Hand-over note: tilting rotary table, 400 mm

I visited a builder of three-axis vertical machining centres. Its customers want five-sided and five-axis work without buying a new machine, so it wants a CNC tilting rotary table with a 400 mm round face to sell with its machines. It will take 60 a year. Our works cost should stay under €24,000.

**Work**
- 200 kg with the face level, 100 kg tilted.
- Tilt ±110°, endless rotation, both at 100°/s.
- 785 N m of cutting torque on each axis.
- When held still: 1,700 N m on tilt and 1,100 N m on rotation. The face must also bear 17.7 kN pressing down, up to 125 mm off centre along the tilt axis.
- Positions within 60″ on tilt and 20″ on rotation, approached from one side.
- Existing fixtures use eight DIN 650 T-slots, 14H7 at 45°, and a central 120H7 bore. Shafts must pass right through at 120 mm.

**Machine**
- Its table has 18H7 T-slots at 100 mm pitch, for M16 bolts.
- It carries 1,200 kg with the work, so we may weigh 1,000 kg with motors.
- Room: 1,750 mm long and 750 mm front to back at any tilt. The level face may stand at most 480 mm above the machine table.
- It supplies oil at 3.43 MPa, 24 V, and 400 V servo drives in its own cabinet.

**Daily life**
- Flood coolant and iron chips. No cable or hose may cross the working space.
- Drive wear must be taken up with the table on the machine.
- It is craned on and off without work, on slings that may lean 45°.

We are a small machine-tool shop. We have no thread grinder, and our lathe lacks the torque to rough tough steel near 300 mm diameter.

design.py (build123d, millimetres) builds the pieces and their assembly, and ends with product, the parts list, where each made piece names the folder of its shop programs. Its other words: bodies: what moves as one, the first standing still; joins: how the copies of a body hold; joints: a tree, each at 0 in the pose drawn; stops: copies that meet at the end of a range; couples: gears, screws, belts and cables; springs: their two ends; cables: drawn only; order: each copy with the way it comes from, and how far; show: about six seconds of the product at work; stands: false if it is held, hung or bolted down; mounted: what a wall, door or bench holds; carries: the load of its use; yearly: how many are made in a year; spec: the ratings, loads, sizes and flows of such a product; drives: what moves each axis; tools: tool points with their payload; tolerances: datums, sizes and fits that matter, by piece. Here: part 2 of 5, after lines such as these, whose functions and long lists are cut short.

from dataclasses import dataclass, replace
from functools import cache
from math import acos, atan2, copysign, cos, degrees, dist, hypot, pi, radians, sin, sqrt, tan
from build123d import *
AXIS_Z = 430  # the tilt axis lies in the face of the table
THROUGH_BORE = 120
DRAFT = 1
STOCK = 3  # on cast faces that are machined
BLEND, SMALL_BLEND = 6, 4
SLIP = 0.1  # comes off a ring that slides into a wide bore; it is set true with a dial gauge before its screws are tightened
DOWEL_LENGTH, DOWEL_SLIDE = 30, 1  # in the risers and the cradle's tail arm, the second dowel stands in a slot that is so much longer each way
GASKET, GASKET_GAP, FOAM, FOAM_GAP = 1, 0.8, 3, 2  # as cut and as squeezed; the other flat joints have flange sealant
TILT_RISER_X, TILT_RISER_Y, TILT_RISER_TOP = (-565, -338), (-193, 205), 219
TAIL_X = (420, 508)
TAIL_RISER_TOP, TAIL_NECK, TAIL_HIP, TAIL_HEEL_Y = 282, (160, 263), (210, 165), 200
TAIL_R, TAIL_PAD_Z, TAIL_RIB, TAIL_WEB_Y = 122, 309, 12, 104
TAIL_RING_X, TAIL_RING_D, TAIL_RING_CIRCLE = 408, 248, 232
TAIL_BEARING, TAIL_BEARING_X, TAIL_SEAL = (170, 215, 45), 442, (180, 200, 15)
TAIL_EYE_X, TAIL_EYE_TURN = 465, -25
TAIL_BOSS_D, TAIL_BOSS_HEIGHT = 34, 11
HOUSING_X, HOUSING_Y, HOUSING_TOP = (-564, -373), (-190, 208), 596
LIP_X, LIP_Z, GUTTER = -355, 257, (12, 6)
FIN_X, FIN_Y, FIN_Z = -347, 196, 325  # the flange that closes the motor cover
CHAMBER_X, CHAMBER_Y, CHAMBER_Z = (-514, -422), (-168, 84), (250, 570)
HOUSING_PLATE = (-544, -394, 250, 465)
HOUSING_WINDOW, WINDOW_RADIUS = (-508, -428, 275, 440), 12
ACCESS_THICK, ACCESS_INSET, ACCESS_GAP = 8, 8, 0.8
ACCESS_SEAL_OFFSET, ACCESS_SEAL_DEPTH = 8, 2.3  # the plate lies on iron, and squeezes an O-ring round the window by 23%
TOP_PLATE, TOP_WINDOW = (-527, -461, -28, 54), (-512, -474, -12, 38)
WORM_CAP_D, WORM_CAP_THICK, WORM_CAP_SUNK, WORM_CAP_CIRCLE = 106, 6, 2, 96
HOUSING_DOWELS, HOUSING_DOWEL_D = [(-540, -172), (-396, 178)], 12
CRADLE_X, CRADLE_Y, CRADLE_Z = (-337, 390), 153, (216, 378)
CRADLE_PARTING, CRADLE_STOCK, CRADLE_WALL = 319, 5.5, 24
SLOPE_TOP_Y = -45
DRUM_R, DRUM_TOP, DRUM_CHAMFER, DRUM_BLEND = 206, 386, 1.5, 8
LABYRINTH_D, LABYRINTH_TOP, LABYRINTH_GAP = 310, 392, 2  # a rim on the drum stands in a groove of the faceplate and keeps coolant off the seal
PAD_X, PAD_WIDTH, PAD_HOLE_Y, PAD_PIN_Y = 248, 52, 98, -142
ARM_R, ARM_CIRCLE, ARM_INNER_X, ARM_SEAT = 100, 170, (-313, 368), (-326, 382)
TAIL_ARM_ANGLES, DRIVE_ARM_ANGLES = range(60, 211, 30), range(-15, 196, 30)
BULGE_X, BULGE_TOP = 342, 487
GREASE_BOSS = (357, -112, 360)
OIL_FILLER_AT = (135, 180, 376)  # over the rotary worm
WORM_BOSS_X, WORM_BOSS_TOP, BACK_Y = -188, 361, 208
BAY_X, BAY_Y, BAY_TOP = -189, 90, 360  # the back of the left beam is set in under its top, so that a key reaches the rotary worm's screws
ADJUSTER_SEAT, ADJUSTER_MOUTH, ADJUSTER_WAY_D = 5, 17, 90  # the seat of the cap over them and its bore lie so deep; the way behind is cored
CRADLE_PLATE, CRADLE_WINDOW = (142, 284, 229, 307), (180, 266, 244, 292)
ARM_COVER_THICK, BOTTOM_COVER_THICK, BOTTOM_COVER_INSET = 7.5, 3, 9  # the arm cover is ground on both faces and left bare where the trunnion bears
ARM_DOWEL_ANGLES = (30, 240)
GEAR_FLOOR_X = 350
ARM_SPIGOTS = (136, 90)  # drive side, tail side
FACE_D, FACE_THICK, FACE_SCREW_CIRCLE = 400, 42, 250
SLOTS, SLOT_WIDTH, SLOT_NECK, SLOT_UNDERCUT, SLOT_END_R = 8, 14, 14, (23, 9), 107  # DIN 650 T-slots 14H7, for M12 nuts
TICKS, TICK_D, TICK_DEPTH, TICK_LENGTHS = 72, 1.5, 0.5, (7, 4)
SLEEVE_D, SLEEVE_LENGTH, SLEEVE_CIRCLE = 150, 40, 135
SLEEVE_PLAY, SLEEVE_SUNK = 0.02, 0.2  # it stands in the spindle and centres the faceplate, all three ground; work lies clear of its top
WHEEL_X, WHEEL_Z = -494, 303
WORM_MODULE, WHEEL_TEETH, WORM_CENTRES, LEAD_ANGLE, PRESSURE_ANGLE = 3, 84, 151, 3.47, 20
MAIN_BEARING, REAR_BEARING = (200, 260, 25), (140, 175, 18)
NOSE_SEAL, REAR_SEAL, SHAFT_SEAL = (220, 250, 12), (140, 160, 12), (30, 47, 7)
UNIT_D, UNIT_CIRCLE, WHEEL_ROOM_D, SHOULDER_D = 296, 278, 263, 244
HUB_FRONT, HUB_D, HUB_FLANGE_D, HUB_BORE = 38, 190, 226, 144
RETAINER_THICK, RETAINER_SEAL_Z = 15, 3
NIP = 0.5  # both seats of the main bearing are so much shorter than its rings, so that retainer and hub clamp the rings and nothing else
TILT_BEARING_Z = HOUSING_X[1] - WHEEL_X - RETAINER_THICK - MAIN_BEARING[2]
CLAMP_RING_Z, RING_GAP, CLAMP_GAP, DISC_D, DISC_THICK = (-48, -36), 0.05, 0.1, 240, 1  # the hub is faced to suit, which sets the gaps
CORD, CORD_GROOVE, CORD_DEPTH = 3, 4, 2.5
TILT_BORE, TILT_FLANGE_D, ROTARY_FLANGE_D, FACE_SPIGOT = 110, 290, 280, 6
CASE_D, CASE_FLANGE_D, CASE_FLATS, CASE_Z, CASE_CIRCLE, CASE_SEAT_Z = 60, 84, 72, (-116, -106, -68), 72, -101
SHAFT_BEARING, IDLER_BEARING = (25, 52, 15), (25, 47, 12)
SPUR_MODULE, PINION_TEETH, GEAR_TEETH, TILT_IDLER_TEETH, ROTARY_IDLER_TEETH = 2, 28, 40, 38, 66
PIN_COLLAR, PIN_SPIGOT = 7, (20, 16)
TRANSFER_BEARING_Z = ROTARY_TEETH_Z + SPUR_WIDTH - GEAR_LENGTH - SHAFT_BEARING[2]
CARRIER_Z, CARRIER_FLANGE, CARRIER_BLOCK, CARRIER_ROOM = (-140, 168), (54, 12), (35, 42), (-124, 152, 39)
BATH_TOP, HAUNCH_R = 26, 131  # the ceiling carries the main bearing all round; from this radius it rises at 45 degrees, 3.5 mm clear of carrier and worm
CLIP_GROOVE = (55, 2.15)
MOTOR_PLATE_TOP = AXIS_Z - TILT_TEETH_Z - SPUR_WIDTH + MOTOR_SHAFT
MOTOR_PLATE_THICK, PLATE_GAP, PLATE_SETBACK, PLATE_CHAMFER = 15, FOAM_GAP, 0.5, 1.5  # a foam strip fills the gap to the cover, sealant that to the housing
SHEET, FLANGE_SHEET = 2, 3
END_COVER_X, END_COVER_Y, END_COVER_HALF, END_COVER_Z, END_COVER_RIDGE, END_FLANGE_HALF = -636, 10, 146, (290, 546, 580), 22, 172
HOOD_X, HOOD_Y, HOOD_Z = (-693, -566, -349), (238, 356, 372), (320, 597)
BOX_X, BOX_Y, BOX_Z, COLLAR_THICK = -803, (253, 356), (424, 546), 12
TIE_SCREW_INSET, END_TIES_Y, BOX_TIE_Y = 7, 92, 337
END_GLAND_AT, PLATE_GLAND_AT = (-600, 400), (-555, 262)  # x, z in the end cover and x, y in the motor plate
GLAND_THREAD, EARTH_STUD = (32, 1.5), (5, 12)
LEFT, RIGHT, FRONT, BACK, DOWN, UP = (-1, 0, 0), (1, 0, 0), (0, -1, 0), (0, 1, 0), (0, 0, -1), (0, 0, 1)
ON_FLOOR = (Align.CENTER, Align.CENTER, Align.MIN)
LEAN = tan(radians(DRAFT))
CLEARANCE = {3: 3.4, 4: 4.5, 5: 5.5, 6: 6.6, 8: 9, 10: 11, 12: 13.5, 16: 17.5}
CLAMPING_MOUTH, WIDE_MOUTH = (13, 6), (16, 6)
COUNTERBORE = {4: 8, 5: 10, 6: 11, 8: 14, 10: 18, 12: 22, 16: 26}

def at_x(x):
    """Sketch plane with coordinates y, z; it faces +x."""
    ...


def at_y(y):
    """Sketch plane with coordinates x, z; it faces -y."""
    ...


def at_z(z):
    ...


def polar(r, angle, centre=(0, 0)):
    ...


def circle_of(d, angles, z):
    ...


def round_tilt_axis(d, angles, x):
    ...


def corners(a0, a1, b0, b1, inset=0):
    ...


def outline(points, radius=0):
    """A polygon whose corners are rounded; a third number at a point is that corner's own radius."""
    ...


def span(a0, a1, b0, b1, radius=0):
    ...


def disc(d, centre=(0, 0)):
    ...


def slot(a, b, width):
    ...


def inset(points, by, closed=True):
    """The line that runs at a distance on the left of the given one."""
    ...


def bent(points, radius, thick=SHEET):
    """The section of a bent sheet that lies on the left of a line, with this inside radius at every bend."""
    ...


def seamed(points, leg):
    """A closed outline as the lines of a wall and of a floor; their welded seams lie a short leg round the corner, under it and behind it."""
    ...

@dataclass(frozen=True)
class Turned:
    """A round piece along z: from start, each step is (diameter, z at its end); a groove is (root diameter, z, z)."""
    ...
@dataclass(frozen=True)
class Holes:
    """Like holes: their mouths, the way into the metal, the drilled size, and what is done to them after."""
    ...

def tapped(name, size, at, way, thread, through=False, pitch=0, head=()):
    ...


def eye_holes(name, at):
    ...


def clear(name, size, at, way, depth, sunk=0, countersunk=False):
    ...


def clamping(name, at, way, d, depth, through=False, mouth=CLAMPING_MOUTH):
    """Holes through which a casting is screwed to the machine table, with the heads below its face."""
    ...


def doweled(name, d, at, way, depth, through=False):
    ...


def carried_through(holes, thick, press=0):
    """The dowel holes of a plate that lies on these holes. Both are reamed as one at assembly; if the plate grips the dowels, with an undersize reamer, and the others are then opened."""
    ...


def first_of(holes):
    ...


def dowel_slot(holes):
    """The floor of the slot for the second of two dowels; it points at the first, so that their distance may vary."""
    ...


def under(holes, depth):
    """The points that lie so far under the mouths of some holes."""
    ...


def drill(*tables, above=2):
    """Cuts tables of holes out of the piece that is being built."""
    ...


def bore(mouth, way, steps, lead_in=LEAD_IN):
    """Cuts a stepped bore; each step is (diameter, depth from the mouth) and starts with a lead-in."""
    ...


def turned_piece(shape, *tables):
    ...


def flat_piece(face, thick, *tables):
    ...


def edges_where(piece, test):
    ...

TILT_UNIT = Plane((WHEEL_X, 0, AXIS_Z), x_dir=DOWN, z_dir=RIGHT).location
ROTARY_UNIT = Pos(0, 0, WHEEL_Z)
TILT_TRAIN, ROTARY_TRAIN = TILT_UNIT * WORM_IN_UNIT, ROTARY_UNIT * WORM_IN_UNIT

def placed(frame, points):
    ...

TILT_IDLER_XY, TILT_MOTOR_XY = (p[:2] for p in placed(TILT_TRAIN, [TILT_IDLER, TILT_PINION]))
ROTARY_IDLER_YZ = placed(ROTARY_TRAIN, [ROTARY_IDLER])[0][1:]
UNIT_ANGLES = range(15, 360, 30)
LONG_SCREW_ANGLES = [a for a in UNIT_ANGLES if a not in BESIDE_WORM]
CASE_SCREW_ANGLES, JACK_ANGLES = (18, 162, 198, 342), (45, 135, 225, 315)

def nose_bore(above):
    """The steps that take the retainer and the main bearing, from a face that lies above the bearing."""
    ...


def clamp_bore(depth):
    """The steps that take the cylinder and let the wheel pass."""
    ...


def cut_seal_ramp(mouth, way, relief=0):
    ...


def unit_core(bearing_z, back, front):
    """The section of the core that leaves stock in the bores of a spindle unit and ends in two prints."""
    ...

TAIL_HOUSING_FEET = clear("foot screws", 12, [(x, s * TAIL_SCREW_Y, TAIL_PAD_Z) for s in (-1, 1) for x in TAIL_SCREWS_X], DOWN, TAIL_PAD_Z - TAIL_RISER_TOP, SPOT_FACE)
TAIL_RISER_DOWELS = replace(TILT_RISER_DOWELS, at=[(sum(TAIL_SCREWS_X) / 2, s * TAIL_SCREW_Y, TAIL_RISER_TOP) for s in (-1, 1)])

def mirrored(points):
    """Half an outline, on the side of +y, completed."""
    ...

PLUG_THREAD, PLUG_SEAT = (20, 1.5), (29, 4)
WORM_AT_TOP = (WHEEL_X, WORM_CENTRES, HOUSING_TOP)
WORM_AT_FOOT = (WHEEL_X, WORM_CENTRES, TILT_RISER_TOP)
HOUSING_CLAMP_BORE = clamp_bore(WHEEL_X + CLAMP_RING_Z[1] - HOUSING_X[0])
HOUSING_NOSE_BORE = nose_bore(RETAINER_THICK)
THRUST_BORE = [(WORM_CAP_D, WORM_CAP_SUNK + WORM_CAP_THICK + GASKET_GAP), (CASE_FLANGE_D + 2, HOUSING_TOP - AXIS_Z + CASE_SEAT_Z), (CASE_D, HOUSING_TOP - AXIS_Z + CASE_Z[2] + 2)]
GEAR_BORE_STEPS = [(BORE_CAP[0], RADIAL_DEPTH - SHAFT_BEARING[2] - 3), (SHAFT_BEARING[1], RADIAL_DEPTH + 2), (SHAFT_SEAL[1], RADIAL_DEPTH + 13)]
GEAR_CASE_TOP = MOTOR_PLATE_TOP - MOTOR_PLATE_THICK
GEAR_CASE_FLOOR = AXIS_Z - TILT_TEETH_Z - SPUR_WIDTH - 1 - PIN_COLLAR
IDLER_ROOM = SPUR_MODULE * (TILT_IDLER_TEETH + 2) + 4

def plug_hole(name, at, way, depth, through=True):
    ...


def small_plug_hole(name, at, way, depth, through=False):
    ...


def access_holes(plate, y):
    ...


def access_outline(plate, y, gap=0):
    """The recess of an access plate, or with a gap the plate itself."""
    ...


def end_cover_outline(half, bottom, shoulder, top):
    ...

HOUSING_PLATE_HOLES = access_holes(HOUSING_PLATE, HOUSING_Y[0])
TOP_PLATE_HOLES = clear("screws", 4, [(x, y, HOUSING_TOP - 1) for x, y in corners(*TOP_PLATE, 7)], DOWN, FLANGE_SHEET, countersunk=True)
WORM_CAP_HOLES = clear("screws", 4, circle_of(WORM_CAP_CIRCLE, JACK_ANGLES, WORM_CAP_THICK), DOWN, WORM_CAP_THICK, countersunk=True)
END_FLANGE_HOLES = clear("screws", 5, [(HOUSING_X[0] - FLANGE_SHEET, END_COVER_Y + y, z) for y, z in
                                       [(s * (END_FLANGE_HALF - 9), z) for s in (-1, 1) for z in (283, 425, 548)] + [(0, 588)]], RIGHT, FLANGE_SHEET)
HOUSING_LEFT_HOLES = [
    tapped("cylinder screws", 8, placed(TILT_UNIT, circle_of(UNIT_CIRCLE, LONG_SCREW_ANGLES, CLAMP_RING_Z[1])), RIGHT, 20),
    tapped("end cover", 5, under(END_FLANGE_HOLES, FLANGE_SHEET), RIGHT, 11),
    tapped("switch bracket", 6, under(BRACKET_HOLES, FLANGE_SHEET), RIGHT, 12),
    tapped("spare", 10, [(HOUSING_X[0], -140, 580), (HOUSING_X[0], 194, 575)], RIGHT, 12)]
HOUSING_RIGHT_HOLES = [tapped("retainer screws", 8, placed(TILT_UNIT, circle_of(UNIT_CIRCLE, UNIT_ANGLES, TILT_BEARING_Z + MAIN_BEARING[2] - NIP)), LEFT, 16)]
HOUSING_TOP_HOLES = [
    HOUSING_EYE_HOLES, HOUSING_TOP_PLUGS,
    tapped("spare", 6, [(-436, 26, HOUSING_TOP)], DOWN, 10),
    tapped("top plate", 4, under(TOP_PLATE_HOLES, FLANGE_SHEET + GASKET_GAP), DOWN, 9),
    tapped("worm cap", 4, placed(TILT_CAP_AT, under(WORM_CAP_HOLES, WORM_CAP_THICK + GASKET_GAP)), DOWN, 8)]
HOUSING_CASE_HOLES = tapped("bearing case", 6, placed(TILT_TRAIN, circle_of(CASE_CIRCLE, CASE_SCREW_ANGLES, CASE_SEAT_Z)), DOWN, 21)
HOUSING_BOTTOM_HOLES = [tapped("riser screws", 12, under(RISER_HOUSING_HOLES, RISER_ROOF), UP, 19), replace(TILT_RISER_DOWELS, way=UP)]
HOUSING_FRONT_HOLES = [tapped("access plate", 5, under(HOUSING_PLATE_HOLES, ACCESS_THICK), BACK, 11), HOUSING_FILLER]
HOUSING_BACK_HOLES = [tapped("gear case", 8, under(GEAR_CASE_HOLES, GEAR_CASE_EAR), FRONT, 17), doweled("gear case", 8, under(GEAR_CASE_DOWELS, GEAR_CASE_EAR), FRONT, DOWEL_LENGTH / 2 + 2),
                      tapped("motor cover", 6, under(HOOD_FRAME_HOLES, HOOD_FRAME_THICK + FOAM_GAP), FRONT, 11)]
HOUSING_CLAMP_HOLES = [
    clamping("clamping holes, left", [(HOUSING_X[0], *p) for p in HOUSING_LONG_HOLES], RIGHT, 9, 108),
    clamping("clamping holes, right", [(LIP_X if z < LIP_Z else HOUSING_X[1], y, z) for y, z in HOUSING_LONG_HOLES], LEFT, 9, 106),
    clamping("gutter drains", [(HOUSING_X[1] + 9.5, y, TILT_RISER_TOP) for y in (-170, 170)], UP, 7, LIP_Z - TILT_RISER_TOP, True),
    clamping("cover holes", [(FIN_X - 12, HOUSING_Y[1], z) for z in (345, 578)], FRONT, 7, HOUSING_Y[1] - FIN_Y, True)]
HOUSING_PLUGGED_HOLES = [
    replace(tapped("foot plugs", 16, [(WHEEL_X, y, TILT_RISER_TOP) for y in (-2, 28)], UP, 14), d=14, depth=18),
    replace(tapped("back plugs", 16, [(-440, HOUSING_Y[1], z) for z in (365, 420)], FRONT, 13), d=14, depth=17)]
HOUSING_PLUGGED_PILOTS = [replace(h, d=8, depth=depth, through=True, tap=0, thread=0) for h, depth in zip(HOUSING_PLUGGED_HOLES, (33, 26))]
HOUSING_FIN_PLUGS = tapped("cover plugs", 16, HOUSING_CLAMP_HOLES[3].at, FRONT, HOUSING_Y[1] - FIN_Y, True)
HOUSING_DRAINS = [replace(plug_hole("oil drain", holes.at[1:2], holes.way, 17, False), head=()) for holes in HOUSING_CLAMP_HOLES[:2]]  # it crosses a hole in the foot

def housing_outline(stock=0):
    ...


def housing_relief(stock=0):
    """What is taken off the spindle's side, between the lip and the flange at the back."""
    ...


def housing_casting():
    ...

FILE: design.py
@cache
def housing_core():
    """The oil bath, with its windows and the way of the worm."""
    (x0, x1), (y0, y1), (z0, z1) = CHAMBER_X, CHAMBER_Y, CHAMBER_Z
    prints = 40
    top_steps, foot_steps = [(d - 2 * STOCK, depth - STOCK) for d, depth in THRUST_BORE], [(d - 2 * STOCK, depth - STOCK) for d, depth in GEAR_BORE_STEPS]
    worm_room = (TILT_RISER_TOP + GEAR_BORE_STEPS[-1][1] - 2, HOUSING_TOP - THRUST_BORE[2][1] + 2)
    worm_way = Turned(TILT_RISER_TOP - prints, [(foot_steps[0][0], TILT_RISER_TOP + foot_steps[0][1]), (foot_steps[-1][0], worm_room[0]), (CASE_D + 4, worm_room[1]),
                                               (top_steps[2][0], HOUSING_TOP - top_steps[1][1]), (top_steps[1][0], HOUSING_TOP + prints)], chamfer=0)
    with BuildPart() as core:
        extrude(at_x(x0) * outline([(y0, z0, 24), (y1, z0, 24), (y1, z1, 24), (y0, z1, 150)]), x1 - x0)
        fillet(core.edges().filter_by(Plane.YZ), 6)
        extrude(at_x(x0 + 2) * disc(WHEEL_ROOM_D + 9, (0, AXIS_Z)), x1 - x0 - 10)
        for bottom, width, wall in ((z0 + 2, 12, 44), (worm_room[0] - 21, 20, 22)):
            extrude(at_x(x1 - 2) * span(y1 - 30, HOUSING_Y[1] - wall, bottom, z1 - 2, 12), -width)
        extrude(at_x(x1 - 4) * span(y1 - 30, HOUSING_Y[1] - 28, worm_room[0] + 2, worm_room[1] - 2, 12), WHEEL_X - x1)
        extrude(at_y(y0 + 20) * span(*HOUSING_WINDOW, WINDOW_RADIUS), y0 + 20 - HOUSING_Y[0] + prints)
        extrude(at_z(z1 - 20) * span(*TOP_WINDOW, 10), HOUSING_TOP + prints - z1 + 20)
        add(Solid.revolve(worm_way.section(), 360, Axis.Z).moved(Pos(WHEEL_X, WORM_CENTRES)))
        add(Solid.revolve(unit_core(TILT_BEARING_Z, HOUSING_X[0] - WHEEL_X - prints, HOUSING_X[1] - WHEEL_X + prints), 360, Axis.Z).moved(TILT_UNIT))
    return core.part


def top_plate_outline(gap=0, lower=0):
    return at_z(HOUSING_TOP - 1 - FLANGE_SHEET - lower) * outline(corners(*TOP_PLATE, gap), 7 - gap)


def gear_window():
    """Lets the idler through to the worm's gear."""
    x = TILT_IDLER_XY[0]
    return at_y(HOUSING_Y[1] - 32) * span(x - IDLER_ROOM / 2, x + IDLER_ROOM / 2, GEAR_CASE_FLOOR + 1, GEAR_CASE_TOP - 8, 7)


def access_seal_line(wider=0):
    """The middle of the O-ring's groove, or a line beside it, on the groove's floor."""
    offset = ACCESS_SEAL_OFFSET + wider
    return at_y(HOUSING_Y[0] + ACCESS_THICK + ACCESS_SEAL_DEPTH) * outline(corners(*HOUSING_WINDOW, -offset), WINDOW_RADIUS + offset)


def gutter():  # square at its bottom
    return at_x(HOUSING_X[1]) * span(HOUSING_Y[0] - 5, HOUSING_Y[1] + 5, LIP_Z - GUTTER[1], LIP_Z + 5)


def make_tilt_housing():
    with BuildPart() as housing:
        extrude(at_x(HOUSING_X[0]) * outline(housing_outline()), FIN_X - HOUSING_X[0])
        extrude(housing_relief(), 40, mode=Mode.SUBTRACT)
        extrude(at_x(LIP_X) * span(HOUSING_Y[0] - 5, HOUSING_Y[1] + 5, TILT_RISER_TOP - 5, LIP_Z + 5), 20, mode=Mode.SUBTRACT)
        extrude(gutter(), GUTTER[0], mode=Mode.SUBTRACT)
        add(housing_casting(), mode=Mode.INTERSECT)
        add(housing_core(), mode=Mode.SUBTRACT)
        bore((HOUSING_X[0], 0, AXIS_Z), RIGHT, HOUSING_CLAMP_BORE)
        bore((HOUSING_X[1], 0, AXIS_Z), LEFT, HOUSING_NOSE_BORE)
        for x, way in zip(HOUSING_X, (RIGHT, LEFT)):
            cut_seal_ramp((x, 0, AXIS_Z), way)
        bore(WORM_AT_TOP, DOWN, THRUST_BORE, 0.5)
        bore(WORM_AT_FOOT, UP, GEAR_BORE_STEPS, 0.5)
        extrude(access_outline(HOUSING_PLATE, HOUSING_Y[0]), -ACCESS_THICK, mode=Mode.SUBTRACT)
        extrude((access_seal_line(CORD_GROOVE / 2) - access_seal_line(-CORD_GROOVE / 2)).faces()[0], ACCESS_SEAL_DEPTH, dir=FRONT, mode=Mode.SUBTRACT)
        extrude(top_plate_outline(lower=GASKET_GAP), 10, mode=Mode.SUBTRACT)
        extrude(gear_window(), -40, mode=Mode.SUBTRACT)
        drill(*HOUSING_LEFT_HOLES, *HOUSING_RIGHT_HOLES, *HOUSING_TOP_HOLES, *HOUSING_BOTTOM_HOLES, *HOUSING_FRONT_HOLES, *HOUSING_BACK_HOLES,
              HOUSING_CASE_HOLES, *HOUSING_CLAMP_HOLES[:3], HOUSING_FIN_PLUGS, *HOUSING_PLUGGED_HOLES, *HOUSING_PLUGGED_PILOTS, *HOUSING_DRAINS, above=0.2)
    return housing.part


def make_housing_access_plate():
    return flat_piece(access_outline(HOUSING_PLATE, HOUSING_Y[0], ACCESS_GAP), -ACCESS_THICK, HOUSING_PLATE_HOLES)


def make_top_plate():
    return flat_piece(top_plate_outline(ACCESS_GAP), FLANGE_SHEET, TOP_PLATE_HOLES)


WORM_CAP = Turned(-3, [(CASE_FLANGE_D + 2 - 2 * SLIP, 0), (WORM_CAP_D - 1, WORM_CAP_THICK)])


def make_worm_cap():
    return turned_piece(WORM_CAP, WORM_CAP_HOLES)


def gasket_outline(rim, window, screws):
    """A gasket's face on its seat, with the holes of screws that come through it."""
    seat = Plane(rim.center(), z_dir=-Vector(screws.way))
    holes = [seat * disc(screws.d, tuple(seat.to_local_coords(Vector(p)))[:2]) for p in screws.at]
    return (rim - [window, *holes]).faces()[0]


def top_gasket_outline():
    rim = top_plate_outline(ACCESS_GAP, GASKET_GAP)
    return gasket_outline(rim, at_z(rim.center().Z) * span(*TOP_WINDOW, 10), TOP_PLATE_HOLES)


def make_top_gasket():
    return flat_piece(top_gasket_outline(), GASKET)


def cap_gasket_outline():
    return gasket_outline(at_z(-GASKET_GAP) * disc(WORM_CAP.outside[1][0]), at_z(-GASKET_GAP) * disc(THRUST_BORE[1][0]), WORM_CAP_HOLES)


def make_cap_gasket():
    return flat_piece(cap_gasket_outline(), GASKET)


# ---------------------------------------------------------------- tail housing

TAIL_RING_HOLES = clear("screws", 6, circle_of(TAIL_RING_CIRCLE, UNIT_ANGLES, TAIL_RING_X), UP, TAIL_X[0] - TAIL_RING_X, 6.5)
ON_TILT_AXIS = Plane((0, 0, AXIS_Z), x_dir=BACK, z_dir=RIGHT).location  # for round pieces whose z is the product's x
TAIL_BORE = [(TAIL_BEARING[1], TAIL_BEARING_X + TAIL_BEARING[2] - TAIL_X[0]), (TAIL_BEARING[1] - 12, TAIL_X[1] - TAIL_X[0] + 1)]
TAIL_PLATE_HOLES = clear("housing screws", 6, round_tilt_axis(TAIL_RING_CIRCLE - 4, JACK_ANGLES, TAIL_X[1] + FLANGE_SHEET), LEFT, FLANGE_SHEET)
TAIL_RING_TAPS = tapped("ring screws", 6, placed(ON_TILT_AXIS, under(TAIL_RING_HOLES, TAIL_X[0] - TAIL_RING_X)), RIGHT, 13)
TAIL_COVER_TAPS = tapped("cover screws", 6, under(TAIL_PLATE_HOLES, FLANGE_SHEET), LEFT, 12)
TAIL_HOUSING_DOWELS = replace(TAIL_RISER_DOWELS, way=UP)
TAIL_EYE_HOLE = eye_holes("eyebolt", [(TAIL_EYE_X, 0, AXIS_Z + TAIL_R + TAIL_BOSS_HEIGHT)])
TAIL_WALL = TAIL_R - TAIL_BEARING[1] / 2
TAIL_NIPPLE_HOLE = tapped("grease nipple", 6, [(TAIL_BEARING_X - 2, 0, AXIS_Z + TAIL_R)], DOWN, TAIL_WALL + 1, True)
TAIL_RIB_HOLE = tapped("guard", 5, [(TAIL_X[1] - 8, -TAIL_R - 1, 366)], BACK, 8)
TAIL_CUP_HOLE = tapped("grease cup", 10, [(TAIL_BEARING_X + 3, -TAIL_R, AXIS_Z)], BACK, TAIL_WALL + 1, True, 1)
TAIL_PLUG_HOLE = small_plug_hole("grease outlet", [(496, -TAIL_R, AXIS_Z + 16)], BACK, 24, True)
TAIL_CLAMP_Y = (-122, -92, 92, 122)
TAIL_CLAMP_HOLES = [  # the casting is screwed down through these
    clamping("clamping holes, left", [(TAIL_X[0], y, TAIL_RISER_TOP + 15) for y in TAIL_CLAMP_Y], RIGHT, 8, 48),
    clamping("clamping holes, right", [(TAIL_X[1], y, TAIL_RISER_TOP + 15) for y in TAIL_CLAMP_Y], LEFT, 8, 48)]


@cache
def tail_housing_casting():
    (x0, x1), stock = TAIL_X, STOCK + 1.5
    bottom, axis = TAIL_RISER_TOP - stock, (0, AXIS_Z)
    with BuildPart() as envelope:
        parting = at_y(0) * span(x0 - stock, x1 + stock, bottom, AXIS_Z + 2 * TAIL_R)
        extrude(parting, TAIL_NECK[0], taper=DRAFT)
        extrude(parting, -TAIL_NECK[0], taper=DRAFT)
    with BuildPart() as casting:
        side = mirrored([(TAIL_NECK[0], bottom), (TAIL_NECK[0], TAIL_PAD_Z - 0.4), (TAIL_R + 2, TAIL_PAD_Z + 0.4, 3), (TAIL_R - 0.5, AXIS_Z)])
        extrude(at_x(x0 - stock) * outline(side), x1 - x0 + 2 * stock)
        for s in (-1, 1):
            pocket = at_y(s * TAIL_WEB_Y) * span(x0 + TAIL_RIB + 1, x1 - TAIL_RIB - 1, TAIL_PAD_Z + 1.5, AXIS_Z - 5, 6)
            extrude(pocket, -s * 30, taper=-2 * DRAFT, mode=Mode.SUBTRACT)
        extrude(at_x(x0 - stock) * disc(2 * TAIL_R, axis), x1 - x0 + 2 * stock)
        add(envelope.part, mode=Mode.INTERSECT)
        fillet(edges_where(casting, lambda p: abs(abs(p.Y) - TAIL_WEB_Y) < 0.01), SMALL_BLEND)
        extrude(at_z(AXIS_Z + TAIL_R - 12) * disc(TAIL_BOSS_D, (TAIL_EYE_X, 0)), TAIL_EYE_HOLE.at[0][2] - AXIS_Z - TAIL_R + 14)
    return casting.part


def tail_housing_cores(prints=40):
    """The bore, and a pocket under it."""
    (x0, x1) = TAIL_X
    way = Turned(x0 - prints, [(TAIL_BORE[0][0] - 2 * STOCK, x0 + TAIL_BORE[0][1] - STOCK), (TAIL_BORE[1][0] - 2 * STOCK, x1 + prints)], chamfer=0)
    return [Solid.revolve(way.section(), 360, Axis.Z).moved(ON_TILT_AXIS),
            Solid.extrude(at_x(x0 + 20) * span(-76, 76, TAIL_RISER_TOP - prints, TAIL_RISER_TOP + 22, 10), (x1 - x0 - 40, 0, 0))]


def make_tail_housing():
    with BuildPart() as housing:
        add(tail_housing_casting())
        add(tail_housing_cores(), mode=Mode.SUBTRACT)
        extrude(at_x(TAIL_X[0]) * span(-200, 200, TAIL_RISER_TOP, TAIL_EYE_HOLE.at[0][2]), TAIL_X[1] - TAIL_X[0], mode=Mode.INTERSECT)
        bore((TAIL_X[0], 0, AXIS_Z), RIGHT, TAIL_BORE)
        drill(TAIL_RING_TAPS, TAIL_COVER_TAPS, TAIL_HOUSING_FEET, TAIL_HOUSING_DOWELS, TAIL_EYE_HOLE, TAIL_NIPPLE_HOLE, TAIL_RIB_HOLE, TAIL_CUP_HOLE, TAIL_PLUG_HOLE, *TAIL_CLAMP_HOLES)
    return housing.part


TAIL_SEAL_X = TAIL_BEARING_X - TAIL_SEAL[2] - 1
TRUNNION_FLANGE_D, TRUNNION_FLANGE_END = 192, 422
TAIL_RING = Turned(TAIL_RING_X, [(TAIL_RING_D, TAIL_X[0]), (TAIL_BEARING[1] - SLIP, TAIL_BEARING_X)],
                   [(TRUNNION_FLANGE_D + 2, TRUNNION_FLANGE_END + 2), (TAIL_SEAL[0] + 8, TAIL_SEAL_X), (TAIL_SEAL[1], TAIL_BEARING_X)])
TAIL_RING_JACKS = tapped("extractor holes", 5, circle_of(TAIL_RING_CIRCLE, (60, 150, 240, 330), TAIL_RING_X), UP, TAIL_X[0] - TAIL_RING_X, True)
GREASE_ANGLES, NOTCH_DEPTH = range(0, 360, 90), 1.5


def grease_notch():
    """It leads from the nipple or the cup to the needles."""
    return at_z(TAIL_RING.end - NOTCH_DEPTH) * slot((TAIL_SEAL[1] / 2 - 4, 0), (TAIL_BEARING[1] / 2 + 4, 0), 8)


def make_tail_ring():
    with BuildPart() as ring:
        revolve(TAIL_RING.section(), Axis.Z)
        extrude([grease_notch().rotate(Axis.Z, a) for a in GREASE_ANGLES], NOTCH_DEPTH, mode=Mode.SUBTRACT)
        drill(TAIL_RING_HOLES, TAIL_RING_JACKS, above=0.3)
    return ring.part


# ---------------------------------------------------------------- cradle

ARM_END_X = CRADLE_X[1] + ARM_COVER_THICK
DRUM_TOP_R = DRUM_R - LEAN * (DRUM_TOP - CRADLE_PARTING)
DRUM_NOSE_BORE = nose_bore(LABYRINTH_TOP - WHEEL_Z - HUB_FRONT - MAIN_BEARING[2])
DRUM_CLAMP_BORE = clamp_bore(WHEEL_Z + CLAMP_RING_Z[1] - CRADLE_Z[0])
DRIVE_ARM_BORE = [(ARM_SPIGOTS[0], 6), (THROUGH_BORE, 13)]
DRUM_CLAMP_RELIEF, DRUM_NOSE_RELIEF = 16, 14  # past the hose channel and the drain, so that no O-ring touches their edges
ADJUSTER_AT = (BAY_X, WORM_CENTRES, WHEEL_Z)
ADJUSTER_BORE = [(WORM_CAP_D, ADJUSTER_SEAT), (THRUST_BORE[1][0], ADJUSTER_MOUTH)]
ROTARY_CAP_AT = Plane((BAY_X + ADJUSTER_SEAT - GASKET_GAP, *ADJUSTER_AT[1:]), x_dir=BACK, z_dir=LEFT).location

TRANSFER_BORE = [(SHAFT_BEARING[1], GEAR_FLOOR_X - TRANSFER_BEARING_Z), (SHAFT_SEAL[1], GEAR_FLOOR_X - TRANSFER_BEARING_Z + 12)]
CRADLE_PLATE_Y = 1 - CRADLE_Y
CRADLE_PLATE_HOLES = access_holes(CRADLE_PLATE, CRADLE_PLATE_Y)
# The dowels locate the trunnion; its screw holes are wide enough to pass the heads of the screws that clamp the casting
TAIL_ARM_HOLES = Holes("trunnion screws", round_tilt_axis(ARM_CIRCLE, TAIL_ARM_ANGLES, ARM_INNER_X[1] - 2), RIGHT, 13, 26, True, head=(COUNTERBORE[10], ARM_SEAT[1] - ARM_INNER_X[1] + 2))
DRIVE_ARM_HOLES = Holes("spindle screws", round_tilt_axis(ARM_CIRCLE, DRIVE_ARM_ANGLES, ARM_INNER_X[0] + 2), LEFT, 12, 28, True, head=(COUNTERBORE[10], ARM_INNER_X[0] + 2 - ARM_SEAT[0]))
ARM_COVER_HOLES = clear("screws", 6, [(ARM_END_X, y, z) for y, z in [(-135, 240), (-135, 308), (-30, 240), (75, 240), (190, 240), (-30, 330), (142, 370)]], LEFT, ARM_COVER_THICK, countersunk=True)
ARM_DOWEL_SUNK = (DOWEL_LENGTH - ARM_COVER_THICK) / 2
ARM_DOWELS = doweled("trunnion dowels", HOUSING_DOWEL_D, round_tilt_axis(ARM_CIRCLE, ARM_DOWEL_ANGLES, CRADLE_X[1]), LEFT, ARM_DOWEL_SUNK + 2)
BOTTOM_COVER_Z = CRADLE_Z[0] - BOTTOM_COVER_THICK
BOTTOM_COVER_HOLES = clear("screws", 5, [(x, y, BOTTOM_COVER_Z) for x in (-321, -215, 215, 372) for y in (17 - CRADLE_Y, (BAY_Y if x < 0 else CRADLE_Y) - 17)]
                           + [(x, 0, BOTTOM_COVER_Z) for x in (-321, 372)] + circle_of(2 * DRUM_R - 38, (65, 115, 245, 295), BOTTOM_COVER_Z), UP, BOTTOM_COVER_THICK)
CARRIER_FACE = BACK_Y - WORM_CENTRES
CARRIER_BACK = CARRIER_FACE + CARRIER_FLANGE[1]
CARRIER_ROW, CARRIER_PITCH = CARRIER_FLANGE[0] - 7, 73
CARRIER_HOLES = clear("screws", 6, [(CARRIER_BACK, s * CARRIER_ROW, CARRIER_Z[0] + 8 + CARRIER_PITCH * k) for s in (-1, 1) for k in range(5)], LEFT, CARRIER_FLANGE[1])
CARRIER_DOWELS = doweled("dowels", 8, [(CARRIER_BACK, s * CARRIER_ROW, sum(CARRIER_Z) / 2 + s * 1.5 * CARRIER_PITCH) for s in (-1, 1)], LEFT, CARRIER_FLANGE[1], True)
CARRIER_GLASS = tapped("sight glass", PLUG_THREAD[0], [(CARRIER_BACK, 0, sum(CARRIER_Z) / 2)], LEFT, CARRIER_FLANGE[1], pitch=PLUG_THREAD[1])  # the oil stands at the axis of the worm
PAD_HOLES = tapped("fixture holes", 12, [(a * PAD_X, b * PAD_HOLE_Y, CRADLE_Z[1]) for a in (-1, 1) for b in (-1, 1)], DOWN, 12)
PAD_PILOTS = Holes("clamping holes", PAD_HOLES.at, DOWN, 8, 64, True)
PAD_PLUG_HOLES = tapped("pad plugs", 10, [(x, y, z) for x, y, z in under(PAD_HOLES, PAD_HOLES.depth) if x > 0 or y < BAY_Y], DOWN, 14)  # they shut the way into the beams
PAD_PINS = Holes("pin holes", [(x, PAD_PIN_Y, CRADLE_Z[1]) for x in (-PAD_X, PAD_X)], DOWN, 4, 5)
CRADLE_FILLER = replace(plug_hole("oil filler", [OIL_FILLER_AT], DOWN, OIL_FILLER_AT[2] - WHEEL_Z - CARRIER_ROOM[2]), head=(PLUG_SEAT[0], 12))
CRADLE_TOP_HOLES = [tapped("retainer screws", 8, placed(ROTARY_UNIT, circle_of(UNIT_CIRCLE, UNIT_ANGLES, HUB_FRONT + MAIN_BEARING[2] - NIP)), DOWN, 16),
                    PAD_HOLES, PAD_PLUG_HOLES, PAD_PINS, CRADLE_FILLER]
WELL_DRAIN_WAY = (0, *polar(1, 165))  # what passes the labyrinth runs off the retainer to the back
WELL_DRAIN = Holes("drain", [tuple(Vector(0, UNIT_D / 2, WHEEL_Z + HUB_FRONT + MAIN_BEARING[2] + RETAINER_THICK + 1) - Vector(WELL_DRAIN_WAY) * 64)], WELL_DRAIN_WAY, 6, 66, True)
CRADLE_BOTTOM_HOLES = [tapped("cylinder screws", 8, placed(ROTARY_UNIT, circle_of(UNIT_CIRCLE, LONG_SCREW_ANGLES, CLAMP_RING_Z[1])), UP, 23),
                       tapped("bottom cover", 5, under(BOTTOM_COVER_HOLES, BOTTOM_COVER_THICK), UP, 10)]
CRADLE_DRAIN = plug_hole("oil drain", [(0, -DRUM_R + 1, 250)], BACK, 22)
CRADLE_GREASE_PLUG = replace(plug_hole("grease plug", [GREASE_BOSS], BACK, 18, False), head=())  # for the spur gears
CRADLE_FRONT_HOLES = [
    tapped("access plate", 5, under(CRADLE_PLATE_HOLES, ACCESS_THICK), BACK, 10), CRADLE_DRAIN, CRADLE_GREASE_PLUG,
    Holes("grease way", [GREASE_BOSS], BACK, 10, 108, True),
    tapped("fixture holes, front", 10, [(-PAD_X - 5, -CRADLE_Y, 364)] + [(PAD_X, -CRADLE_Y, z) for z in (364, 344, 324)], BACK, 14)]
CRADLE_SIDE_CLAMP_AT = [(-PAD_X - 5, 255), (-PAD_X - 5, 235), (296, 236)]
CRADLE_CLAMP_HOLES = [  # the casting is screwed down through these
    Holes("clamping holes, front", [(x, -CRADLE_Y, z) for x, z in CRADLE_SIDE_CLAMP_AT], BACK, 8, CRADLE_WALL + 2, True),
    Holes("clamping holes, back", [(x, BAY_Y, z) for x, z in CRADLE_SIDE_CLAMP_AT[:2]], FRONT, 8, CRADLE_WALL + 2, True),
    clamping("clamping hole, worm boss", [(x, BACK_Y, z) for x, z in CRADLE_SIDE_CLAMP_AT[2:]], FRONT, 9, 104, True, WIDE_MOUTH),
    clamping("clamping holes, drive arm", round_tilt_axis(ARM_CIRCLE, (60, 90, 120, 180), CRADLE_X[0]), RIGHT, 8, 26, True, WIDE_MOUTH)]
CRADLE_BACK_HOLES = [tapped("worm carrier", 6, placed(ROTARY_TRAIN, under(CARRIER_HOLES, CARRIER_FLANGE[1])), FRONT, 11),
                     Holes("dowels", placed(ROTARY_TRAIN, under(CARRIER_DOWELS, CARRIER_FLANGE[1])), FRONT, 8, 13, reamed=True)]
CRADLE_END_HOLES = [tapped("arm cover", 6, under(ARM_COVER_HOLES, ARM_COVER_THICK), LEFT, 11),
                    Holes("idler pin", [(GEAR_FLOOR_X, *ROTARY_IDLER_YZ)], LEFT, PIN_SPIGOT[0], PIN_SPIGOT[1] + 1, reamed=True), first_of(ARM_DOWELS)]
CRADLE_CAP_HOLES = tapped("worm cap", 4, placed(ROTARY_CAP_AT, under(WORM_CAP_HOLES, WORM_CAP_THICK + GASKET_GAP)), RIGHT, 8)
HOSE_WAY = Holes("hose way", [(CRADLE_X[0] + 2, 0, AXIS_Z - 50)], tuple(Vector(1, 0, -1).normalized()), 14, 48, True)


def arm_outline(rear_y, shrink=0):
    """An arm over the beam: round about the tilt axis, upright at the front, and sloping down to rear_y."""
    r, low = ARM_R - shrink, CRADLE_PARTING - 20
    foot = (rear_y - shrink, CRADLE_Z[1] - 4)
    leaves = degrees(atan2(foot[1] - AXIS_Z, foot[0]) + acos(r / dist(foot, (0, AXIS_Z))))
    arc = [polar(r, a, (0, AXIS_Z)) for a in (leaves, 100, 180 - 2 * DRAFT)]
    line = [arc[2], (arc[2][0] - (arc[2][1] - low) * 2 * LEAN, low), (foot[0], low), foot, arc[0]]
    return Face(Wire([Edge.make_three_point_arc(*arc), *(Edge.make_line(a, b) for a, b in zip(line, line[1:]))]))


def beam_section(front=CRADLE_Y + 10, back=BACK_Y + 10, bottom=CRADLE_Z[0] - STOCK):
    """Across the cradle: it slopes away at the front, to clear the tool, and a little at the back, over the worm."""
    fall = (CRADLE_Z[1] - CRADLE_PARTING) / (CRADLE_Y + SLOPE_TOP_Y)
    back_fall = (CRADLE_Z[1] - WORM_BOSS_TOP) / (BACK_Y - CRADLE_Y - 4)
    return outline([(-front, bottom), (back, bottom), (back, WORM_BOSS_TOP - (back - BACK_Y) * back_fall), (CRADLE_Y + 4, CRADLE_Z[1], 20),
                    (SLOPE_TOP_Y, CRADLE_Z[1], 20), (-front, CRADLE_PARTING - (front - CRADLE_Y) * fall)])


def on_beam(point):
    """Whether a point lies on the top or the slope of the beam."""
    return (at_x(point.X) * beam_section()).outer_wire().distance_to(point) < 0.01


def leaning(x, side):
    """The plane of an upright cast face at x that looks toward side, with its draft."""
    return Plane((x + side * LEAN * CRADLE_Z[1], 0, 0), x_dir=BACK, z_dir=(1, 0, side * LEAN))


def slope_blends(x, side):
    """The section of the blend between the front slope and an upright face at x that looks toward side."""
    start = Vector(x, -CRADLE_Y, CRADLE_PARTING)
    along = (Vector(x, SLOPE_TOP_Y, CRADLE_Z[1]) - start).normalized()
    corner = outline([(-2, -2), (BLEND + 1, -2), (BLEND + 1, 0), (0, 0, BLEND), (0, BLEND + 1), (-2, BLEND + 1)])
    return Plane(start - along * 10, x_dir=RIGHT, z_dir=-along) * (corner if side > 0 else corner.mirror(Plane.YZ)), along


@cache
def cradle_casting():
    (x0, x1), (z0, z1), parting = CRADLE_X, CRADLE_Z, CRADLE_PARTING
    x0, x1, back = x0 - CRADLE_STOCK, x1 + CRADLE_STOCK, BACK_Y + STOCK + 1
    with BuildPart() as drum:
        for z in (DRUM_TOP + STOCK, z0 - STOCK):
            extrude(at_z(parting) * disc(2 * DRUM_R).rotate(Axis.Z, -90), z - parting, taper=DRAFT)
    with BuildPart() as envelope:
        plan = at_z(parting) * outline([(x0, -CRADLE_Y), (x1, -CRADLE_Y), (x1, back), (WORM_BOSS_X, back), (WORM_BOSS_X, CRADLE_Y - 1, 10), (x0, CRADLE_Y - 1)])
        for z in (AXIS_Z + ARM_R + 5, z0 - STOCK):
            extrude(plan, z - parting, taper=DRAFT)
    with BuildPart() as lower_half:
        add([drum.part, envelope.part])
        split(bisect_by=at_z(parting), keep=Keep.BOTTOM)
        fillet(edges_where(lower_half, lambda p: abs(hypot(p.X, p.Y) - DRUM_R) < 3 and abs(p.Y + CRADLE_Y) < 3), DRUM_BLEND)
    with BuildPart() as pads:
        for x in (-PAD_X, PAD_X):
            extrude(at_z(parting - 10) * span(x - PAD_WIDTH / 2 - 0.5, x + PAD_WIDTH / 2 + 0.5, -CRADLE_Y - 10, 0), z1 - parting + 10, taper=DRAFT)
            for side in (-1, 1):
                section, along = slope_blends(x + side * (PAD_WIDTH / 2 - 1), side)
                extrude(section, 127, dir=along)
        split(bisect_by=at_z(z1), keep=Keep.BOTTOM)
    with BuildPart() as bulge:
        extrude(leaning(BULGE_X, -1) * outline([(-63, parting), (140, parting), (138, z1 + 2, 20), (80, BULGE_TOP, 34), (-57, BULGE_TOP, 40)]), 40, dir=RIGHT)
        fillet(edges_where(bulge, lambda p: p.X < BULGE_X + 4 and p.Z > parting - 1 and (p.Z > parting + 1 or abs(p.Y - 38.5) > 101)), 9)
    arms = []
    for x, side, rear_y in ((ARM_INNER_X[0], 1, ARM_R + 20), (ARM_INNER_X[1], -1, CRADLE_Y - 3)):
        with BuildPart() as arm:
            extrude(leaning(x, side) * arm_outline(rear_y), 50, dir=(-side, 0, 0))
            fillet([edge for edge in edges_where(arm, lambda p: abs(p.X - x) < 4) if edge.bounding_box().max.Z > z1], 3)
        arms.append(arm.part)
    with BuildPart() as tail_arm:
        add([arms[1], bulge.part])
        fillet([edge for edge in edges_where(tail_arm, lambda p: abs(p.X - ARM_INNER_X[1]) < 4 and p.Z < BULGE_TOP + 1 and -64 < p.Y < 141) if edge.bounding_box().max.Z > z1 + 10], 4)
    with BuildPart() as casting:
        extrude(at_x(x0) * beam_section(), x1 - x0)
        add(drum.part)
        fillet(edges_where(casting, lambda p: abs(hypot(p.X, p.Y) - DRUM_R) < 2 and p.Y > -CRADLE_Y - 11 and parting - 7 < p.Z < z1 + 1 and abs(p.Z - parting) > 0.01), BLEND)
        add([pads.part, arms[0], tail_arm.part])
        x, y, z = GREASE_BOSS
        extrude(at_y(y - 2) * outline([(x - 19, parting), (x + 19, parting), (x + 16, z + 16, 15), (x - 16, z + 16, 15)]), 60, dir=BACK)
        extrude(at_x(x - 25) * outline([(y - 1.5, parting + 16), (y - 0.5, z + 20), (y - 9, z + 20), (y - 9, parting + 16)]) - at_x(x - 25) * beam_section(), 50, mode=Mode.SUBTRACT)
        add(envelope.part, mode=Mode.INTERSECT)
        fillet(edges_where(casting, lambda p: on_beam(p) and x - 25 < p.X < BULGE_X + 3 and p.Y > y - 2), SMALL_BLEND)
        fillet(edges_where(casting, lambda p: on_beam(p) and p.X > x + 16 and y - 2 < p.Y < -ARM_R), SMALL_BLEND)
        add([drum.part, lower_half.part])
        extrude(at_z(DRUM_TOP) * disc(LABYRINTH_D + 2 * STOCK), LABYRINTH_TOP + STOCK - DRUM_TOP, taper=DRAFT)
    return casting.part


@cache
def cradle_cores():
    """The oil bath in the drum with the way of the worm and the bay at its end, and the two hollow beams."""
    (x0, x1), (z0, z1), wall, prints = CRADLE_X, CRADLE_Z, CRADLE_WALL, 40
    bath = outline([(UNIT_D / 2 - 30, WHEEL_Z - 16), (166, WHEEL_Z - 16), (166, z0 + 20), (DRUM_R - 19, z0 + 20), (DRUM_R - 19, z1 - 16),
                    (166, z1 - 16), (166, WHEEL_Z + BATH_TOP), (UNIT_D / 2 - 30, WHEEL_Z + BATH_TOP)])
    bath = bath.chamfer_2d(5, 5, bath.vertices().sort_by(Axis.X)[2:])
    u0, u1, half = CARRIER_ROOM
    room_y = WORM_CENTRES - CARRIER_BLOCK[1] - 3
    haunch = outline([(0, WHEEL_Z + BATH_TOP), (HAUNCH_R, WHEEL_Z + BATH_TOP), (HAUNCH_R + half, WHEEL_Z + BATH_TOP + half), (0, WHEEL_Z + BATH_TOP + half)])
    way = Turned(BAY_X - 1, [(ADJUSTER_BORE[1][0] - 2 * STOCK, BAY_X + ADJUSTER_MOUTH), (ADJUSTER_WAY_D, u0 + 6)], chamfer=0)
    with BuildPart() as drum:
        extrude(at_y(room_y) * span(u0, u1, WHEEL_Z - half, WHEEL_Z + half, 4), room_y - BACK_Y - prints)
        revolve(Plane.XZ * haunch, Axis.Z, mode=Mode.SUBTRACT)
        add(Solid.revolve(way.section(), 360, Axis.Z).moved(ROTARY_TRAIN))
        extrude(at_x(BAY_X) * span(BAY_Y, BACK_Y + prints, z0 - prints, BAY_TOP, 6), x0 - prints - BAY_X)
        revolve(Plane.XZ * bath, Axis.Z)
        add(Solid.revolve(unit_core(HUB_FRONT, z0 - WHEEL_Z - prints, DRUM_TOP - WHEEL_Z + prints), 360, Axis.Z).moved(ROTARY_UNIT))
        extrude(at_x(u1 - 40) * span(WORM_CENTRES - 26, BACK_Y - 20, WHEEL_Z - 34, WHEEL_Z + 34, 14), TRANSFER_BEARING_Z - 9 - u1 + 40)
    beams = []
    for start, end, back in ((x0 + wall, -150, BAY_Y - wall), (150, GEAR_FLOOR_X - 28, room_y)):
        section = [(wall - CRADLE_Y, z0 - prints), (back, z0 - prints), (back, z1 - 20, 10), (SLOPE_TOP_Y + 5, z1 - 20, 10), (wall - CRADLE_Y, CRADLE_PARTING - 10, 10)]
        with BuildPart() as beam:
            extrude(at_x(start) * outline(section), end - start)
            extrude(at_z(z0 - prints) * disc(2 * DRUM_R), z1, mode=Mode.SUBTRACT)
            extrude([at_z(z1) * disc(30, p[:2]) for p in PAD_HOLES.at], -42, mode=Mode.SUBTRACT)
            if start > 0:
                extrude(at_y(wall - CRADLE_Y + 5) * span(*CRADLE_WINDOW, 10), wall + 5 + prints)
                under_gears = [section[0], (back - 24, z0 - prints), (back - 24, z0 + 58, 8), (-28, z0 + 58, 8), (-28, CRADLE_PARTING - 18, 8), (wall - CRADLE_Y, CRADLE_PARTING - 18, 8)]
                extrude(at_x(end) * outline(under_gears), 36)
        beams.append(beam.part)
    return [drum.part, *beams]


GEAR_ROOMS = [(SPUR_MODULE * (ROTARY_IDLER_TEETH + 2) + 6, ROTARY_IDLER_YZ), (SPUR_MODULE * (GEAR_TEETH + 2) + 6, (WORM_CENTRES, WHEEL_Z)), (ARM_SPIGOTS[1], (0, AXIS_Z))]
HOSE_CHANNEL_DEPTH = 15


def hose_channel():
    return at_z(CRADLE_Z[0]) * slot((-DRUM_R - 15, 0), (-UNIT_D / 2 + 15, 0), 20)


def make_cradle():
    with BuildPart() as cradle:
        add(cradle_casting())
        add(cradle_cores(), mode=Mode.SUBTRACT)
        extrude(at_z(CRADLE_Z[0]) * span(*CRADLE_X, -DRUM_R - 5, BACK_Y), AXIS_Z, mode=Mode.INTERSECT)
        extrude(at_z(DRUM_TOP) * (disc(2 * DRUM_R + 10) - disc(LABYRINTH_D)).faces()[0], 10, mode=Mode.SUBTRACT)
        extrude(at_z(LABYRINTH_TOP) * disc(LABYRINTH_D + 10), 10, mode=Mode.SUBTRACT)
        chamfer(edges_where(cradle, lambda p: abs(p.Z - DRUM_TOP) < 0.01 and abs(hypot(p.X, p.Y) - DRUM_TOP_R) < 0.1), DRUM_CHAMFER)
        bore((0, 0, LABYRINTH_TOP), DOWN, DRUM_NOSE_BORE)
        bore((0, 0, CRADLE_Z[0]), UP, DRUM_CLAMP_BORE)
        cut_seal_ramp((0, 0, LABYRINTH_TOP), DOWN, DRUM_NOSE_RELIEF)
        cut_seal_ramp((0, 0, CRADLE_Z[0]), UP, DRUM_CLAMP_RELIEF)
        bore(ADJUSTER_AT, RIGHT, ADJUSTER_BORE, 0)
        bore((CRADLE_X[0], 0, AXIS_Z), RIGHT, DRIVE_ARM_BORE, 0.5)
        extrude([at_x(GEAR_FLOOR_X) * disc(*room) for room in GEAR_ROOMS], 50, mode=Mode.SUBTRACT)
        bore((GEAR_FLOOR_X, WORM_CENTRES, WHEEL_Z), LEFT, TRANSFER_BORE, 0.5)
        extrude(at_x(TRANSFER_BEARING_Z + SHAFT_BEARING[2]) * disc(CLIP_GROOVE[0], (WORM_CENTRES, WHEEL_Z)), CLIP_GROOVE[1], mode=Mode.SUBTRACT)
        extrude(access_outline(CRADLE_PLATE, CRADLE_PLATE_Y + ACCESS_THICK), 20, mode=Mode.SUBTRACT)
        extrude(at_y(GREASE_BOSS[1]) * disc(PLUG_SEAT[0], GREASE_BOSS[::2]), 3, mode=Mode.SUBTRACT)
        extrude(hose_channel(), HOSE_CHANNEL_DEPTH, mode=Mode.SUBTRACT)
        extrude(dowel_slot(ARM_DOWELS), ARM_DOWELS.depth, mode=Mode.SUBTRACT)
        drill(TAIL_ARM_HOLES, DRIVE_ARM_HOLES, *CRADLE_TOP_HOLES, *CRADLE_BOTTOM_HOLES, *CRADLE_FRONT_HOLES, *CRADLE_BACK_HOLES, *CRADLE_END_HOLES, *CRADLE_CLAMP_HOLES,
              CRADLE_CAP_HOLES, PAD_PILOTS, HOSE_WAY, WELL_DRAIN)
    return cradle.part


def make_cradle_access_plate():
    return flat_piece(access_outline(CRADLE_PLATE, CRADLE_PLATE_Y, ACCESS_GAP), -ACCESS_THICK, CRADLE_PLATE_HOLES)


ARM_COVER_BORES = [Holes("trunnion screws", round_tilt_axis(ARM_CIRCLE, TAIL_ARM_ANGLES, ARM_END_X), LEFT, CLEARANCE[10], ARM_COVER_THICK, True),
                   Holes("trunnion", [(ARM_END_X, 0, AXIS_Z)], LEFT, ARM_SPIGOTS[1] + 1, ARM_COVER_THICK, True)]
ARM_COVER_DOWELS = carried_through(ARM_DOWELS, ARM_COVER_THICK)


def arm_cover_outline():
    return at_x(CRADLE_X[1]) * (beam_section(CRADLE_Y - 1.5, BACK_Y, CRADLE_Z[0] + 8) + arm_outline(CRADLE_Y - 3)).faces()[0]


def make_arm_cover():
    with BuildPart() as cover:
        extrude(arm_cover_outline(), ARM_COVER_THICK, dir=RIGHT)
        drill(ARM_COVER_HOLES, ARM_COVER_DOWELS, *ARM_COVER_BORES)
    return cover.part


BOTTOM_COVER_BORE = Holes("through bore", [(0, 0, BOTTOM_COVER_Z)], UP, REAR_SEAL[0] + 10, BOTTOM_COVER_THICK, True)
BOTTOM_COVER_DRAINS = Holes("drains", [(s * (PAD_X + 30), -PAD_HOLE_Y, BOTTOM_COVER_Z) for s in (-1, 1)], UP, 8, BOTTOM_COVER_THICK, True)


def bottom_cover_outline():
    beams = [outline(corners(*ends, -CRADLE_Y, back, BOTTOM_COVER_INSET), 8) for ends, back in (((CRADLE_X[0], 0), BAY_Y), ((0, CRADLE_X[1]), CRADLE_Y))]
    return at_z(BOTTOM_COVER_Z) * (disc(2 * (DRUM_R - BOTTOM_COVER_INSET - 1)) + beams).faces()[0]


def make_bottom_cover():
    with BuildPart() as cover:
        extrude(bottom_cover_outline(), BOTTOM_COVER_THICK, dir=UP)
        drill(BOTTOM_COVER_HOLES, BOTTOM_COVER_BORE, BOTTOM_COVER_DRAINS)
    return cover.part


# ---------------------------------------------------------------- faceplate

FACE_Z = AXIS_Z - FACE_THICK
SLOT_ANGLES = [360 / SLOTS * k for k in range(SLOTS)]
BETWEEN_SLOTS = [a + 180 / SLOTS for a in SLOT_ANGLES]
FACEPLATE_HOLES = clear("spindle screws", 10, circle_of(FACE_SCREW_CIRCLE, BETWEEN_SLOTS, AXIS_Z), DOWN, FACE_THICK - FACE_SPIGOT, 13)
FACEPLATE_MOUTHS = clamping("clamping holes", under(FACEPLATE_HOLES, FACEPLATE_HOLES.depth), UP, 9, 12)
TICK_R = FACE_D / 2 + TICK_D / 2 - TICK_DEPTH
FACEPLATE = Turned(FACE_Z, [(FACE_D, AXIS_Z)], [(ROTARY_FLANGE_D, FACE_Z + FACE_SPIGOT), (SLEEVE_D, AXIS_Z)])
FACE_GROOVE = (UNIT_D - 2 * LABYRINTH_GAP, LABYRINTH_D + 2 * LABYRINTH_GAP, LABYRINTH_TOP + LABYRINTH_GAP - FACE_Z)  # inside, outside, depth


def t_slot(width):
    return slot((SLOT_END_R, 0), (FACE_D / 2 + 8, 0), width)


def make_faceplate():  # stress relieved; seat, bore and face are ground after the slots, flat and parallel within 0.01
    with BuildPart() as plate:
        revolve(FACEPLATE.section(), Axis.Z)
        extrude(at_z(FACE_Z) * (disc(FACE_GROOVE[1]) - disc(FACE_GROOVE[0])).faces()[0], FACE_GROOVE[2], mode=Mode.SUBTRACT)
        extrude([at_z(AXIS_Z) * t_slot(SLOT_WIDTH).rotate(Axis.Z, a) for a in SLOT_ANGLES], -SLOT_NECK, mode=Mode.SUBTRACT)
        extrude([at_z(AXIS_Z - SLOT_NECK) * t_slot(SLOT_UNDERCUT[0]).rotate(Axis.Z, a) for a in SLOT_ANGLES], -SLOT_UNDERCUT[1], mode=Mode.SUBTRACT)
        for k, length in enumerate(TICK_LENGTHS):  # the angle scale
            with Locations(at_z(FACE_Z)), PolarLocations(TICK_R, TICKS // 2, start_angle=k * 360 / TICKS):
                Cylinder(TICK_D / 2, length, align=ON_FLOOR, mode=Mode.SUBTRACT)
        drill(FACEPLATE_HOLES, FACEPLATE_MOUTHS)
    return plate.part


SLEEVE = Turned(AXIS_Z - SLEEVE_LENGTH, [(SLEEVE_D - SLEEVE_PLAY, AXIS_Z - SLEEVE_SUNK)], [(THROUGH_BORE, AXIS_Z - SLEEVE_SUNK)], chamfer=0.8)  # bore 120H7
SLEEVE_HOLES = clear("screws", 4, circle_of(SLEEVE_CIRCLE, SLOT_ANGLES, SLEEVE.end), DOWN, SLEEVE_LENGTH - SLEEVE_SUNK, 13)


def make_centre_sleeve():
    return turned_piece(SLEEVE, SLEEVE_HOLES)


# ---------------------------------------------------------------- covers: bent walls with welded plates

END_COVER = end_cover_outline(END_COVER_HALF, *END_COVER_Z)
END_WALL_X = (END_COVER_X + SHEET, HOUSING_X[0] - FLANGE_SHEET)
END_COVER_BEND = 8
END_WALL_LINE, END_FLOOR_LINE = seamed(END_COVER, 24)
END_GLAND_HOLE = Holes("gland", [(END_GLAND_AT[0], END_COVER_Y + END_COVER_HALF, END_GLAND_AT[1])], FRONT, GLAND_THREAD[0] + 0.5, SHEET, True)
END_TIE_HOLES = clear("tie screws", 5, [(END_COVER_X + TIE_SCREW_INSET, END_COVER_Y + s * END_TIES_Y, END_COVER_Z[0]) for s in (-1, 0, 1)], UP, SHEET)  # hoses and leads are tied to them inside


def make_end_cover_wall():
    return flat_piece(at_x(END_WALL_X[0]) * bent(END_WALL_LINE, END_COVER_BEND), END_WALL_X[1] - END_WALL_X[0])


def make_end_cover_floor():
    return flat_piece(at_x(END_WALL_X[0]) * bent(END_FLOOR_LINE, END_COVER_BEND), END_WALL_X[1] - END_WALL_X[0], END_GLAND_HOLE, END_TIE_HOLES)


def end_cover_lid_outline():
    return at_x(END_COVER_X) * outline(inset(END_COVER, SHEET / 2), END_COVER_BEND + SHEET / 2)


def make_end_cover_lid():
    return flat_piece(end_cover_lid_outline(), SHEET)


def end_cover_flange_outline():
    rim = outline(end_cover_outline(END_FLANGE_HALF, END_COVER_Z[0] - 18, END_COVER_Z[1] + 10, HOUSING_TOP), 6)
    return at_x(END_WALL_X[1]) * (rim - outline(inset(END_COVER, SHEET), END_COVER_BEND)).faces()[0]


def make_end_cover_flange():
    return flat_piece(end_cover_flange_outline(), FLANGE_SHEET, END_FLANGE_HOLES)


HOOD_BEND = 2
HOOD_LINE = [(HOOD_X[2], HOUSING_Y[1]), (HOOD_X[2], HOOD_Y[2]), (HOOD_X[1] - 2, HOOD_Y[2]), (HOOD_X[1] - 18, HOOD_Y[1]),
             (HOOD_X[0], HOOD_Y[1]), (HOOD_X[0], HOOD_Y[0]), (HOOD_X[1] + 2, HOOD_Y[0]), (HOOD_X[1] + 2, HOUSING_Y[1])]
HOOD_SCREW_Z = MOTOR_PLATE_TOP - MOTOR_PLATE_THICK / 2
HOOD_SCREW_HOLES = [clear("left screw", 5, [(HOOD_X[0], HOOD_Y[0] + 18, HOOD_SCREW_Z)], RIGHT, SHEET),
                    clear("back screws", 5, [(x, HOOD_Y[2], HOOD_SCREW_Z) for x in (-545, -375)], FRONT, SHEET),
                    clear("right screw", 5, [(HOOD_X[2], HOOD_Y[0], HOOD_SCREW_Z)], LEFT, SHEET)]
BOX_MIDDLE = (sum(BOX_Y) / 2, sum(BOX_Z) / 2)
COLLAR_SCREW_AT = corners(*BOX_Y, *BOX_Z, 18)
HOOD_COLLAR_HOLES = clear("collar screws", 4, [(HOOD_X[0] + SHEET, *p) for p in COLLAR_SCREW_AT], LEFT, SHEET)
BOX_CABLE_WAY, BUSH_D = (BOX_MIDDLE[0], BOX_MIDDLE[1] + 12), 52
